We need a 10x wide-field eyepiece for our compound microscopes, and for schools and labs replacing lost ones. It shows a field 20 mm across with a crisp edge, and the magnification should be within 3%. Our 160 mm objectives magnify blue about 1% more than red, so the eyepiece has to cancel that. People who wear glasses must see the whole field, so keep at least 15 mm from the top of the eyepiece to the eye point, and don't scratch their lenses.

It drops into the standard 23.2 mm tube (ISO 10937), which is clear for 30 mm below its rim, and shouldn't need more than 5 N to seat. The objective's image lies 10 mm below the rim (ISO 9345). Some customers add a measuring disc, 20.4 mm across and anywhere from 1 to 1.5 mm thick, marked on its upper face. They should be able to fit it without disturbing the lenses, and the marks must be sharp together with the specimen. They also need to get inside by hand, in half a minute, to blow dust out. Two sit side by side on a binocular head, so stay under 42 mm wide, 40 mm above the rim and 100 g each.

It lives at 5 to 40 °C and gets carried about in cases, so the lenses mustn't shift at 15 g. Someone will lean on it in the tube; allow 100 N sideways at the top. It meets skin and immersion oil, and gets wiped with 70% ethanol but never dunked. Dust has to stay out. We expect 10,000 a year. This is a mid-priced product: the image comes first, but watch the number of different parts and set-ups.

The designer's answer:

**What the light and the user ask for**

1. **Optics.** 10x means a focal length of 250 / 10 = 25 mm. A 20 mm field then looks 2 × atan(10 / 25) = 44° wide.
2. **Room for the light.** I assume the objective's pupil lies 150 mm below the image and the image-side aperture is 0.025. The bundle above the field stop then widens by 0.18 mm in diameter per mm of height. Every bore must clear it.
3. **Loads.** These are 100 N sideways at the top, 15 g on the glass, and the torque of fingers and keys.

**Getting the eye far enough away**

4. **Lens layout.** A simple Huygens pair is cheapest. For 25 mm it needs lenses of 37.5 and 18.75 mm, 28.1 mm apart, and its eye point lies only about 10 mm out. Its field plane is also between the lenses, where a disc is hard to reach. I choose a field lens, a cemented doublet and a plano-convex eye lens, all above the image. The eye point is then an estimated 21 mm above the glass.
5. **Colour.** The doublet pairs crown with dense flint, overcorrected so that red is magnified about 1% more than blue (estimate).
6. **Lens diameter.** At the lowest clamping face, 17.1 mm above the stop, the bundle is 23.1 mm wide. The clear diameter is therefore 24, and the lenses are 25.95 to leave a rim for clamping.

**Opening it without disturbing the lenses**

7. **A separate lens cell.** Lenses loaded straight into the body would save a part, but opening it for dust would release the stack. Instead, the lenses stay clamped in a cell that screws into the body.
8. **Squareness and distance.** The cell's 31.92 mm sleeve runs 15.5 mm in a 32 mm bore, with 0.06 mm of play after anodising. It is 11.5 mm deep before the M31 × 0.75 thread starts, so the thread can't cross. The collar stops on the body's rim and sets the distance from lenses to field stop. The 4 mm thread frees in 4 / 0.75 = 5.3 turns.
9. **One bore for all lenses.** A single 26 mm bore centres every lens with 0.04 to 0.06 mm of play. At 5 °C aluminium closes on glass by only about 0.006 mm.
10. **One spacer, used twice.** A 4.3 mm ring gives the right air gap in both places, 0.53 and 0.36 mm, so the two can't be swapped.
11. **Clamping.** An M27 × 0.5 retainer presses the stack against the seat through a wave spring; clamped hard, the lenses would come loose in warmth. The spring has five waves of 1 × 0.25 mm strip and gives about 44 N/mm (estimate). It takes 0.8 mm of height, which leaves 2.5 mm for the retainer. At a friction of 0.2, 110 N mm gives 110 / (0.2 × (15.4 + 12.4) + 0.1) = 19 N. Along the axis the 30 g of glass needs 0.030 × 15 × 9.81 = 4.4 N; sideways, held by friction at both ends, it needs 4.4 / (2 × 0.2) = 11 N.

**One edge for the field, the image and the disc**

12. **Field stop.** A separate adjustable stop would take up focus errors, but it adds a part and a setting job inside a 23.2 mm barrel. I turn a 20 mm knife edge into the barrel instead, with its flat underside 10 mm below the shoulder.
13. **Disc from below.** A disc lying on a fixed ledge would carry its marks 0.5 mm higher or lower depending on thickness. At 25² / 1000 = 0.63 mm per dioptre, that is 0.8 dioptre. Pressed up against the stop, its marks always lie in the image plane.
14. **Reticle holder.** It screws into the barrel's mouth on M22 × 0.5, so the lenses stay shut. Its 0.8 mm cup leaves any disc 0.2 to 0.7 mm proud, and the disc takes the pressure. Empty, the holder's own rim bears on the stop.
15. **Barrel length.** 10 mm to the image, 14 of holder and 1 of recess make 25 mm. With the thickest disc the holder is still 0.3 mm inside.
16. **Stray light.** All metal is black, and a fine thread in the holder breaks up glancing reflections. Above the stop the bore opens to 22 mm at the shoulder, where the bundle is 21.8.

**Metal and rubber**

17. **Aluminium 6061-T6 for body and cell.** Together they hold about 14.8 cm³: 40 g in aluminium, but 126 g in brass, which alone breaks the 100 g limit.
18. **Brass C360 for holder and retainer.** It is small enough not to matter for mass, cuts fine threads cleanly and runs well on anodised aluminium.
19. **Eye ring in NBR.** It stands oil and skin and is soft against spectacles. It stretches over the cell's head and a bead drops into a groove, so it needs no adhesive. Its 150 ribs give grip. A straight knurl on the head, called for but not drawn tooth by tooth, keys the rubber for opening the cell.

**Making 10,000 a year**

- **Body and cell:** CNC turned from thick tube in two chuckings, then black anodised. Die castings would anodise unevenly and still need every fit turned. The body's barrel, shoulder and field stop share one chucking, as do all the cell's locating faces.
- **Barrel diameter:** turned to 23.175, which anodising brings to 23.185, inside h8.
- **Spacers:** turned from tube and faced to height; tumbling rounds the edges that touch glass; anodised.
- **Holder and retainer:** turned from brass tube, slotted on the mill for a two-pin key, blackened.
- **Eye ring:** compression moulded, then tumbled frozen to remove flash.
- **Bought:** eye lens, cemented doublet and field lens, coated, 25.95 +0/-0.02 over blackened rims; the wave spring, in blackened stainless steel; and, for the box, a soft polyethylene cap for the barrel and a two-pin key, both still missing from the model.

**Assembly, glass first**

1. Clean everything and stand the cell eye end down.
2. Lower in the eye lens, a spacer, the doublet with its flat flint toward the eye, the second spacer, the field lens and the wave spring.
3. Screw in the retainer to 110 N mm and lock it with two dots of lacquer.
4. Stretch on the eye ring.
5. Screw the reticle holder into the body until it meets the stop.
6. Grease the cell's sleeve and thread thinly, and screw it home.
7. Check that the stop looks sharp, and check for dust and rattle. Push the cap onto the barrel.

**Check against the brief**

- **10x within 3%:** to be tested; the estimated focal length is 25.0 mm, but an estimated 2.6% of distortion leaves little margin at the field's edge.
- **20 mm field, crisp edge:** diameter met. Sharpness is to be tested: the lenses focus about 0.14 mm below the stop, and lens tolerances scatter that by about 0.2 mm. With no adjustment, there will be a few rejects; their share has to be worked out from the lens tolerances before release. Some astigmatism remains at the edge, and its blur needs a ray trace.
- **Colour:** to be tested.
- **Eye point 15 mm clear:** to be tested; the ring's top is 3.7 mm above the glass, leaving 21 - 3.7 = 17.3 mm.
- **Spectacles:** met; the rubber's top touches them first, 1 mm above the metal.
- **Tube and image plane:** met; barrel 25 mm long in a tube clear for 30, stop 10 mm below the shoulder.
- **Seating under 5 N:** to be tested; about 4 N expected.
- **Disc 1 to 1.5 mm, marks in focus, lenses undisturbed:** met for position; sharpness goes with the stop's. The two-pin key for the holder must still be added to the box.
- **Opening by hand in half a minute:** to be tested; 5.3 turns, with about 300 N mm to break away.
- **Size:** met; 33.5 mm above the rim (limit 40), and 37.2 mm wide with the ring stretched on (limit 42).
- **Mass:** met; about 80 g of the 100 allowed.
- **100 N sideways:** met at the shoulder's 0.59 mm wall: 100 × 33.5 / 230 mm³ = 15 MPa. The 1.7 mm floor that joins barrel to body sees more: the barrel loads it with 3350 / (π × 11.3²) = 8.4 N/mm at a lever of 4.2 mm, so roughly 8.4 × 4.2 × 6 / 1.7² = 73 MPa, against a yield of about 275 MPa for 6061-T6. Denting of the thin barrel at the tube's rim and at its own mouth is to be tested.
- **15 g from 5 to 40 °C:** met, thanks to the wave spring between retainer and field lens. Without it the clamp load would change by some 13 N per °C, so the 19 N would be gone about 1.5 °C above assembly temperature. Over 20 °C of warming the cell outgrows 14.1 mm of glass by 14.1 × 0.000016 × 20 = 0.0045 mm, which would use up the preload and leave about 0.004 mm of end play. In the cold the clamp load would rise by an estimated 200 N. The spring loses only 0.0045 × 44 = 0.2 N in warmth and still presses with about 19 N at 40 °C, enough down to a friction of 4.4 / (2 × 19) = 0.12.
- **Oil, skin, ethanol wipe:** to be tested on coating and rubber, though the materials are chosen for it.
- **Dust:** to be tested at the seam, in the microscope and out of it; not yet met at the barrel's mouth, as the cap isn't in the model yet. The closed seam has no gasket, so liquid can get in; if a wet wipe gets through, the cell's sleeve needs an O-ring. Out of the microscope the bare barrel is open up to the field lens, and dust can enter there, so each eyepiece must get a push-on cap. At 22.9 mm inside, it would be 23.185 - 22.9 = 0.29 mm tighter than the barrel and grip all round. It only helps if users put it back.
- **Mid price, few parts and set-ups:** not costed; there are six made designs, three bought lens units and a bought spring, plus the bought cap and key in the box.

The holder's wall is only 0.45 mm at its neck, the price of a 20 mm field in a 23.2 mm tube. It needs careful handling when out. Whether users' fingers dent it stays open: its strength when squeezed has to be worked out, and if that is too low, the fine thread inside must be left out at the neck.

design.py (build123d, millimetres) builds the pieces and their assembly, and ends with product, the parts list, where each made piece names the folder of its shop programs.

FILE: design.py
"""Wide-field compensating eyepiece, 10x, field number 20: a lens cell screwed into a body that carries the field stop."""
from math import inf, sqrt

from build123d import *


EDGE = 0.3  # broken edges and lens bevels
LEAD_IN = 0.5
METAL_FIT, LENS_FIT = 0.08, 0.05  # play before anodising, which takes 0.01 off for each coated piece
FINE_PITCH = 0.5  # retainer and reticle holder

# Body
VIEWING_TUBE = 23.2  # ISO 10937
BARREL_D, BARREL_L = VIEWING_TUBE - 0.025, 25  # in the middle of h8 once anodised
BODY_D, BODY_L = 35, 24.7
SEAM_CHAMFER = 0.6
GUIDE_D, GUIDE_L = 32, 17  # bore that centres the cell
CELL_THREAD, CELL_PITCH, CELL_THREAD_L = 31, 0.75, 4
CELL_RELIEF = 2 * CELL_PITCH
UNDERCUT = 0.2  # of the inside thread reliefs, on the diameter
FLOOR_DEPTH = 23
BARREL_BORE, BARREL_THREAD_L = 21.5, 5.5  # below the field stop: centres and holds the reticle holder

# Field stop: a knife edge turned into the barrel. Its flat underside is the image plane and the reticle's seat
FIELD_D = 20  # the field number
IMAGE_DEPTH = 10  # image plane below the shoulder, ISO 9345
STOP_LAND, STOP_BEVEL = 0.2, 0.5
THROAT_D, FLARE_D = 22, 23  # the bore at the shoulder and at the floor, wider than the field's outermost bundle

# Reticle holder: its cup lifts a micrometer disc against the field stop; empty, its rim bears there
RETICLE_D = 20.4  # the usual disc, 1 to 1.5 thick, sold apart
CUP_D, CUP_DEPTH, CUP_EDGE = RETICLE_D + 0.1, 0.8, 0.2
HOLDER_D, HOLDER_L = BARREL_BORE - METAL_FIT, 14
HOLDER_THREAD, HOLDER_THREAD_L = 22, 3
HOLDER_NECK_D, HOLDER_RELIEF = 21.2, 3 * FINE_PITCH
GLARE_THREAD, GLARE_PITCH, GLARE_THREAD_L = 20.3, 0.25, 12  # traps stray light below the field stop

# Lens cell
SLEEVE_D, SLEEVE_L = GUIDE_D - METAL_FIT, 21
NECK_D = 29.8  # relief behind the cell's thread
COLLAR_H = 3.8
HEAD_D, HEAD_H = 33, 4  # carries the eye ring, and has a straight knurl that keys the rubber
GROOVE_D, GROOVE_W = 32, 1.5  # takes the eye ring's bead
MOUTH_D, MOUTH_L, MOUTH_EDGE = 20, 2, 0.2
LIP_D = 19.4
SEAT_DEPTH = 2.7
LENS_BORE = 26
RETAINER_THREAD, RETAINER_THREAD_L = 27, 3
RETAINER_RELIEF = 2 * FINE_PITCH

# Eye ring
RING_D, RING_H, RING_HOLE = 36.5, 5, 22.6  # as moulded; stretched on, its outside swells by about 0.7
RING_CHAMFER = 0.4
RIBS, RIB_DEPTH, RIB_GAP = 150, 0.3, 0.55
STRETCH = 0.8  # its bore is drawn as moulded, this much under the head

# Lenses: radii from the field toward the eye, + where the centre lies on the eye's side; focal length 25.
# The doublet magnifies red about 1% more than blue, which cancels the lateral colour of a 160 mm objective
FLAT = inf
LENS_D, CLEAR_D = LENS_BORE - LENS_FIT, 24  # over the black rim; every lens is clamped on its clear diameter
FIELD_R1, FIELD_R2, FIELD_T = -105, -26.5, 5.2
CROWN_R, CEMENT_R, CROWN_T, FLINT_T = 68, -17.5, 8.4, 1.5  # the flint's top is flat
EYE_R, EYE_T = 21, 6  # its flat top lies on the seat right up to the lip
SPACER_D, SPACER_H = LENS_BORE - METAL_FIT, 4.3  # one ring for both air gaps, 0.35 and 0.55

# Wave spring between retainer and field lens: keeps the lenses clamped when the cell outgrows them in warmth
SPRING_D, SPRING_HOLE = 26.2, 24.2  # passes the retainer's thread, whose crests centre it
SPRING_H = 0.8  # as pressed by the retainer; about 1.25 when free

# Retainer
RETAINER_H = 2.5
SLOT_W, SLOT_DEPTH = 1.5, 1  # for a two-pin key, in the reticle holder too


def sag(radius, d=CLEAR_D):
    """Height of a lens face over its vertex, at diameter d."""
    return (d / 2) ** 2 / radius / (1 + sqrt(1 - (d / 2 / radius) ** 2))


# Heights over the barrel's end; a lens stands on its lower vertex
STOP_Z = BARREL_L - IMAGE_DEPTH
SEAM_Z = BARREL_L + BODY_L
FLOOR_Z = SEAM_Z - FLOOR_DEPTH
CELL_TOP = COLLAR_H + HEAD_H  # over the seam
HOLDER_Z = STOP_Z - HOLDER_L
EYE_Z = SEAM_Z + CELL_TOP - SEAT_DEPTH - EYE_T
UPPER_SPACER_Z = EYE_Z + sag(EYE_R) - SPACER_H
FLINT_Z = UPPER_SPACER_Z - FLINT_T
CROWN_Z = FLINT_Z - CROWN_T
LOWER_SPACER_Z = CROWN_Z + sag(CROWN_R) - SPACER_H
FIELD_Z = LOWER_SPACER_Z - sag(FIELD_R2) - FIELD_T
SPRING_Z = FIELD_Z + sag(FIELD_R1) - SPRING_H
RETAINER_Z = SPRING_Z - RETAINER_H

# The body's bore from the floor down to the knife edge, as (diameter, height)
FUNNEL = [(FLARE_D, FLOOR_Z), (THROAT_D, BARREL_L), (FIELD_D + 2 * STOP_BEVEL, STOP_Z + STOP_LAND + STOP_BEVEL), (FIELD_D, STOP_Z + STOP_LAND)]

UP = (Align.CENTER, Align.CENTER, Align.MIN)
DOWN = (Align.CENTER, Align.CENTER, Align.MAX)


def rim(builder, d, z):
    """The round edge of diameter d at height z."""
    rounds = builder.edges().filter_by(GeomType.CIRCLE)
    return [e for e in rounds if abs(2 * e.radius - d) < 0.01 and abs(e.arc_center.Z - z) < 0.01]


def make_body():
    with BuildPart() as body:
        Cylinder(BARREL_D / 2, BARREL_L, align=UP)
        chamfer(rim(body, BARREL_D, 0), EDGE, LEAD_IN, reference=body.faces().sort_by(Axis.Z)[0])
        with Locations((0, 0, BARREL_L)):
            Cylinder(BODY_D / 2, BODY_L, align=UP)
        with Locations((0, 0, SEAM_Z)):
            CounterBoreHole(CELL_THREAD / 2, GUIDE_D / 2, GUIDE_L, FLOOR_DEPTH)
        with Locations((0, 0, FLOOR_Z)):
            Cylinder((CELL_THREAD + UNDERCUT) / 2, CELL_RELIEF, align=UP, mode=Mode.SUBTRACT)
        with BuildSketch(Plane.XZ):
            Polygon(*[(d / 2, z) for d, z in FUNNEL], (0, STOP_Z + STOP_LAND), (0, FLOOR_Z), align=None)
        revolve(axis=Axis.Z, mode=Mode.SUBTRACT)
        Hole(FIELD_D / 2)
        Cylinder(BARREL_BORE / 2, STOP_Z, align=UP, mode=Mode.SUBTRACT)
        Cylinder(HOLDER_THREAD / 2, BARREL_THREAD_L, align=UP, mode=Mode.SUBTRACT)
        chamfer(rim(body, BODY_D, SEAM_Z), SEAM_CHAMFER)
        chamfer(rim(body, BODY_D, BARREL_L) + rim(body, GUIDE_D, SEAM_Z), EDGE)
    return body.part


def make_reticle_holder():
    with BuildPart() as holder:
        Cylinder(HOLDER_THREAD / 2, HOLDER_THREAD_L, align=UP)
        chamfer(holder.edges().filter_by(GeomType.CIRCLE), EDGE)
        Cylinder(HOLDER_NECK_D / 2, HOLDER_L, align=UP)
        with Locations((0, 0, HOLDER_L)):
            Cylinder(HOLDER_D / 2, HOLDER_L - HOLDER_THREAD_L - HOLDER_RELIEF, align=DOWN)
            CounterBoreHole(FIELD_D / 2, CUP_D / 2, CUP_DEPTH)
        Cylinder(GLARE_THREAD / 2, GLARE_THREAD_L, align=UP, mode=Mode.SUBTRACT)
        chamfer(rim(holder, HOLDER_D, HOLDER_L), CUP_EDGE)
        Box(BODY_D, SLOT_W, SLOT_DEPTH, align=UP, mode=Mode.SUBTRACT)
    return holder.part


def make_lens_cell():
    """Its origin is the middle of the collar's underside."""
    thread_top = CELL_THREAD_L - SLEEVE_L
    with BuildPart() as cell:
        Cylinder(BODY_D / 2, COLLAR_H, align=UP)
        Cylinder(SLEEVE_D / 2, -thread_top - CELL_RELIEF, align=DOWN)
        Cylinder(NECK_D / 2, SLEEVE_L, align=DOWN)
        with Locations((0, 0, thread_top)):
            Cylinder(CELL_THREAD / 2, CELL_THREAD_L, align=DOWN)
        with Locations((0, 0, COLLAR_H)):
            Cylinder(GROOVE_D / 2, GROOVE_W, align=UP)
        with Locations((0, 0, CELL_TOP)):
            Cylinder(HEAD_D / 2, HEAD_H - GROOVE_W, align=DOWN)
            CounterBoreHole(LIP_D / 2, MOUTH_D / 2, MOUTH_L)
        with Locations((0, 0, CELL_TOP - MOUTH_L)):
            CounterSinkHole(LIP_D / 2, MOUTH_D / 2, counter_sink_angle=90)
        with Locations((0, 0, -SLEEVE_L)):
            Cylinder(LENS_BORE / 2, SLEEVE_L + CELL_TOP - SEAT_DEPTH, align=UP, mode=Mode.SUBTRACT)
            Cylinder(RETAINER_THREAD / 2, RETAINER_THREAD_L, align=UP, mode=Mode.SUBTRACT)
        with Locations((0, 0, RETAINER_THREAD_L - SLEEVE_L)):
            Cylinder((RETAINER_THREAD + UNDERCUT) / 2, RETAINER_RELIEF, align=UP, mode=Mode.SUBTRACT)
        chamfer(rim(cell, BODY_D, 0), SEAM_CHAMFER)
        chamfer(rim(cell, MOUTH_D, CELL_TOP), MOUTH_EDGE)
        chamfer(rim(cell, HEAD_D, CELL_TOP) + rim(cell, CELL_THREAD, -SLEEVE_L), LEAD_IN)
        chamfer(rim(cell, SLEEVE_D, thread_top + CELL_RELIEF), EDGE)
        chamfer(rim(cell, LENS_BORE, RETAINER_THREAD_L + RETAINER_RELIEF - SLEEVE_L), EDGE)
    return cell.part


def make_eye_ring():
    with BuildPart() as ring:
        Cylinder(RING_D / 2, RING_H, align=UP)
        chamfer(rim(ring, RING_D, RING_H), RING_CHAMFER)
        Hole(RING_HOLE / 2)
        Cylinder((GROOVE_D - STRETCH) / 2, GROOVE_W, align=UP, mode=Mode.SUBTRACT)
        with Locations((0, 0, HEAD_H)):
            Cylinder((HEAD_D - STRETCH) / 2, HEAD_H - GROOVE_W, align=DOWN, mode=Mode.SUBTRACT)
        chamfer(rim(ring, GROOVE_D - STRETCH, 0), EDGE)
        with BuildSketch():  # V-grooves between the ribs
            with PolarLocations(RING_D / 2, RIBS):
                Polygon((-RIB_DEPTH, 0), (0, -RIB_GAP / 2), (0, RIB_GAP / 2), align=None)
        extrude(amount=RING_H, mode=Mode.SUBTRACT)
    return ring.part


def lens(lower_r, upper_r, thickness, lower_d=LENS_D):
    """A lens on its lower vertex. A face smaller than the lens ends in a flat rim; flats are bevelled."""
    low, high = sag(lower_r, lower_d), thickness + sag(upper_r, LENS_D)
    with BuildPart() as glass:
        with BuildSketch(Plane.XZ):
            with BuildLine():
                RadiusArc((0, 0), (lower_d / 2, low), -lower_r)
                if lower_d < LENS_D:
                    Line((lower_d / 2, low), (LENS_D / 2, low))
                Line((LENS_D / 2, low), (LENS_D / 2, high))
                if upper_r == FLAT:
                    Line((0, thickness), (LENS_D / 2, high))
                else:
                    RadiusArc((0, thickness), (LENS_D / 2, high), -upper_r)
                Line((0, 0), (0, thickness))
            make_face()
        revolve(axis=Axis.Z)
        for flat in glass.faces().filter_by(GeomType.PLANE):
            chamfer(rim(glass, LENS_D, flat.center().Z), EDGE)
    return glass.part


def make_field_lens():
    return lens(FIELD_R1, FIELD_R2, FIELD_T, lower_d=CLEAR_D)


def make_doublet_crown():
    return lens(CROWN_R, CEMENT_R, CROWN_T)


def make_doublet_flint():
    return lens(CEMENT_R, FLAT, FLINT_T)


def make_eye_lens():
    return lens(EYE_R, FLAT, EYE_T)


def make_spacer():
    with BuildPart() as ring:
        Cylinder(SPACER_D / 2, SPACER_H, align=UP)
        chamfer(ring.edges().filter_by(GeomType.CIRCLE), EDGE)
        Hole(CLEAR_D / 2)
    return ring.part


def make_wave_spring():
    """Drawn as the plain ring that its waves fill when pressed."""
    with BuildPart() as spring:
        Cylinder(SPRING_D / 2, SPRING_H, align=UP)
        Hole(SPRING_HOLE / 2)
    return spring.part


def make_retainer():
    with BuildPart() as ring:
        Cylinder(RETAINER_THREAD / 2, RETAINER_H, align=UP)
        chamfer(ring.edges().filter_by(GeomType.CIRCLE), EDGE)
        Hole(CLEAR_D / 2)
        Box(BODY_D, SLOT_W, SLOT_DEPTH, align=UP, mode=Mode.SUBTRACT)
    return ring.part


def thread(male, d, pitch, start, length):
    return {"male": male, "d": d, "pitch": pitch, "from": [0, 0, start], "to": [0, 0, start + length]}


if __name__ == "__main__":
    assembly = Compound(children=[
        Location((0, 0, 0)) * make_body(),  # Body-1
        Location((0, 0, HOLDER_Z)) * make_reticle_holder(),  # Reticle holder-1
        Location((0, 0, SEAM_Z)) * make_lens_cell(),  # Lens cell-1
        Location((0, 0, EYE_Z)) * make_eye_lens(),  # Eye lens-1
        Location((0, 0, UPPER_SPACER_Z)) * make_spacer(),  # Spacer-1
        Location((0, 0, FLINT_Z)) * make_doublet_flint(),  # Doublet flint-1
        Location((0, 0, CROWN_Z)) * make_doublet_crown(),  # Doublet crown-1
        Location((0, 0, LOWER_SPACER_Z)) * make_spacer(),  # Spacer-2
        Location((0, 0, FIELD_Z)) * make_field_lens(),  # Field lens-1
        Location((0, 0, SPRING_Z)) * make_wave_spring(),  # Wave spring-1
        Location((0, 0, RETAINER_Z)) * make_retainer(),  # Retainer-1
        Location((0, 0, SEAM_Z + COLLAR_H)) * make_eye_ring(),  # Eye ring-1
    ])

    ALUMINIUM = {"material": "aluminium 6061-T6", "finish": "black anodised"}
    BRASS = {"material": "brass C360", "finish": "blackened brass"}
    # A lens shop grinds the lenses to the radii above, within 0.2%, and to their thickness within 0.05; their tinted coating is not drawn
    GLASS = {"material": "glass", "finish": "clear"}
    RIM = f"coated, {LENS_D:g} mm +0/-0.02 over its blackened rim"
    DOUBLET = f"cemented compensating doublet lens, crown 589/613 and flint 785/258, edged after cementing, {RIM}"
    # Degrees by which each has left its thread; it then comes straight out
    FREE, HOLDER_FREE = 360 * CELL_THREAD_L / CELL_PITCH, 360 * (HOLDER_Z + HOLDER_THREAD_L) / FINE_PITCH
    BELOW, ABOVE = {"from": [0, 0, -1], "travel": 30}, {"from": [0, 0, 1], "travel": 30}
    RING_GRIP, BODY_GRIP = [RING_D / 2, 0, SEAM_Z + COLLAR_H + RING_H / 2], [BODY_D / 2, 0, BARREL_L + BODY_L / 2]
    KEY_SLOT = [HOLDER_D / 2, SLOT_W / 2, HOLDER_Z + SLOT_DEPTH / 2]
    HOLDER_SEAT = [["Reticle holder-1", "Body-1"], "preload that the hand sets"]  # the holder's rim, tightened on the field stop

    product = {
        "name": "Wide-field microscope eyepiece 10x/20",
        "yearly": 10000,
        "pieces": {
            "Body": {"folder": "body", **ALUMINIUM, "threads": [
                thread(False, CELL_THREAD, CELL_PITCH, SEAM_Z - GUIDE_L, GUIDE_L + CELL_RELIEF - FLOOR_DEPTH),
                thread(False, HOLDER_THREAD, FINE_PITCH, 0, BARREL_THREAD_L)]},
            "Reticle holder": {"folder": "reticle_holder", **BRASS, "threads": [
                thread(True, HOLDER_THREAD, FINE_PITCH, 0, HOLDER_THREAD_L),
                thread(False, GLARE_THREAD, GLARE_PITCH, 0, GLARE_THREAD_L)]},
            "Lens cell": {"folder": "lens_cell", **ALUMINIUM, "threads": [
                thread(True, CELL_THREAD, CELL_PITCH, -SLEEVE_L, CELL_THREAD_L),
                thread(False, RETAINER_THREAD, FINE_PITCH, -SLEEVE_L, RETAINER_THREAD_L)]},
            "Spacer": {"folder": "spacer", **ALUMINIUM},
            "Retainer": {"folder": "retainer", **BRASS, "threads": [thread(True, RETAINER_THREAD, FINE_PITCH, 0, RETAINER_H)]},
            "Eye ring": {"folder": "eye_ring", "material": "rubber NBR", "finish": "black rubber"},
            "Eye lens": {"bought": f"plano-convex lens, crown 589/613, {RIM}", **GLASS, "grams": 7},
            "Doublet flint": {"bought": DOUBLET, **GLASS, "grams": 7},
            "Doublet crown": {"bought": DOUBLET, **GLASS, "grams": 9},
            "Field lens": {"bought": f"meniscus field lens, crown 589/613, {RIM}", **GLASS, "grams": 7},
            "Wave spring": {"bought": f"wave spring, five waves of 1 x 0.25 mm strip, {SPRING_D:g} mm outside, about 19 N at {SPRING_H:g} mm high",
                            "material": "stainless steel 301", "finish": "blackened steel", "grams": 0.2},
        },
        "bodies": {
            "body": ["Body-1"],
            "cell": ["Lens cell-1", "Eye lens-1", "Spacer-1", "Doublet flint-1", "Doublet crown-1",
                     "Spacer-2", "Field lens-1", "Wave spring-1", "Retainer-1", "Eye ring-1"],
            "holder": ["Reticle holder-1"],
        },
        "joins": [
            ["Eye ring-1", "Lens cell-1", "snap"],  # the rubber is stretched over the knurled head, and its bead drops into the groove
            ["Retainer-1", "Lens cell-1", "glue"],  # the thread holds it; two dots of lacquer only lock it
        ],
        "joints": [
            {"name": "unscrew", "type": "screw", "on": "body", "moves": "cell", "at": [0, 0, SEAM_Z], "axis": [0, 0, 1],
             "pitch": CELL_PITCH, "range": [0, FREE], "comes_out": True, "holds_by": ["Lens cell-1", "Body-1"]},
            {"name": "reticle", "type": "screw", "on": "body", "moves": "holder", "at": [0, 0, HOLDER_Z], "axis": [0, 0, -1],
             "pitch": FINE_PITCH, "range": [0, HOLDER_FREE], "comes_out": True, "lifted": True, "holds_by": ["Reticle holder-1", "Body-1"]},
        ],
        "stops": [{"joint": "unscrew", "at": 0, "between": ["Lens cell-1", "Body-1"]},
                  {"joint": "reticle", "at": 0, "between": ["Reticle holder-1", "Body-1"]}],
        "order": [
            {"group": "cell", "steps": [
                {"put": ["Lens cell-1"]},
                {"put": ["Eye lens-1"], **BELOW},
                {"put": ["Spacer-1"], **BELOW},
                {"put": ["Doublet flint-1", "Doublet crown-1"], **BELOW},
                {"put": ["Spacer-2"], **BELOW},
                {"put": ["Field lens-1"], **BELOW},
                {"put": ["Wave spring-1"], **BELOW},
                {"put": ["Retainer-1"], **BELOW},  # screwed in with the key to 110 N mm, the cell standing eye end down
                {"put": ["Eye ring-1"], **ABOVE}]},
            {"put": ["Body-1"]},
            {"put": ["Reticle holder-1"], **BELOW},  # slid in, then screwed home with the key
            {"put": ["@cell"], **ABOVE},  # sleeve and thread thinly greased, slid in, then screwed home
        ],
        "show": [{"move": {"unscrew": FREE}, "seconds": 3}, {"move": {"unscrew": 0}, "seconds": 3}],
        "spec": {
            "size": [RING_D, RING_D, SEAM_Z + COLLAR_H + RING_H],
            "grams": 80,
            "mates": [["Body-1", "eyepiece 23.2"]],
            "wetted": ["Eye lens-1", "Lens cell-1", "Eye ring-1"],  # only by a damp cleaning tissue
            "meets": ["ethanol"],
            "range_c": [5, 40],
            "acts": [
                {"act": "lift", "mate": "bench", "grip": "Body-1", "at": BODY_GRIP, "by": ["weight"],
                 "curve": [[0, 0], [1, 0.8], [50, 0.8]], "source": "worked"},
                {"act": "insert in viewing tube", "mate": "eyepiece tube 23.2", "grip": "Body-1", "at": BODY_GRIP,
                 "by": ["weight", "barrel rubbing in the tube"], "curve": [[0, -0.8], [BARREL_L - 0.5, -0.1], [BARREL_L, 4]], "source": "estimated"},
                {"act": "wipe eye lens", "mate": "lens tissue", "grip": "Eye lens-1", "at": [0, 0, EYE_Z + EYE_T], "hold": "Body-1",
                 "by": ["damp tissue on glass"], "curve": [[0, 0], [1, 1], [15, 0.8]], "source": "estimated"},
                {"act": "pull from viewing tube", "mate": "eyepiece tube 23.2", "grip": "Body-1", "at": BODY_GRIP,
                 "by": ["weight", "barrel rubbing in the tube"], "curve": [[0, 0], [0.5, 1.6], [3, 1.4], [BARREL_L, 0.8]], "source": "estimated"},
                {"act": "unscrew reticle holder with its key", "joint": "reticle", "from": 0, "to": HOLDER_FREE, "grip": "Reticle holder-1", "at": KEY_SLOT,
                 "hold": "Body-1", "by": HOLDER_SEAT, "curve": [[0, 0], [1, 60], [5, 1], [HOLDER_FREE, 0.2]], "source": "estimated"},
                {"act": "screw reticle holder home with its key", "joint": "reticle", "from": HOLDER_FREE, "to": 0, "grip": "Reticle holder-1", "at": KEY_SLOT,
                 "hold": "Body-1", "by": HOLDER_SEAT, "curve": [[HOLDER_FREE, 0.2], [5, 1], [0, 80]], "source": "estimated"},
                {"act": "unscrew lens cell for cleaning", "joint": "unscrew", "from": 0, "to": FREE, "grip": "Eye ring-1", "at": RING_GRIP,
                 "hold": "Body-1", "by": [["Lens cell-1", "Body-1"], "grease"], "curve": [[0, 0], [1, 300], [5, 15], [FREE, 10]], "source": "estimated"},
                {"act": "screw lens cell home", "joint": "unscrew", "from": FREE, "to": 0, "grip": "Eye ring-1", "at": RING_GRIP,
                 "hold": "Body-1", "by": [["Lens cell-1", "Body-1"], "grease"], "curve": [[FREE, 10], [5, 15], [0, 400]], "source": "estimated"},
            ],
        },
    }
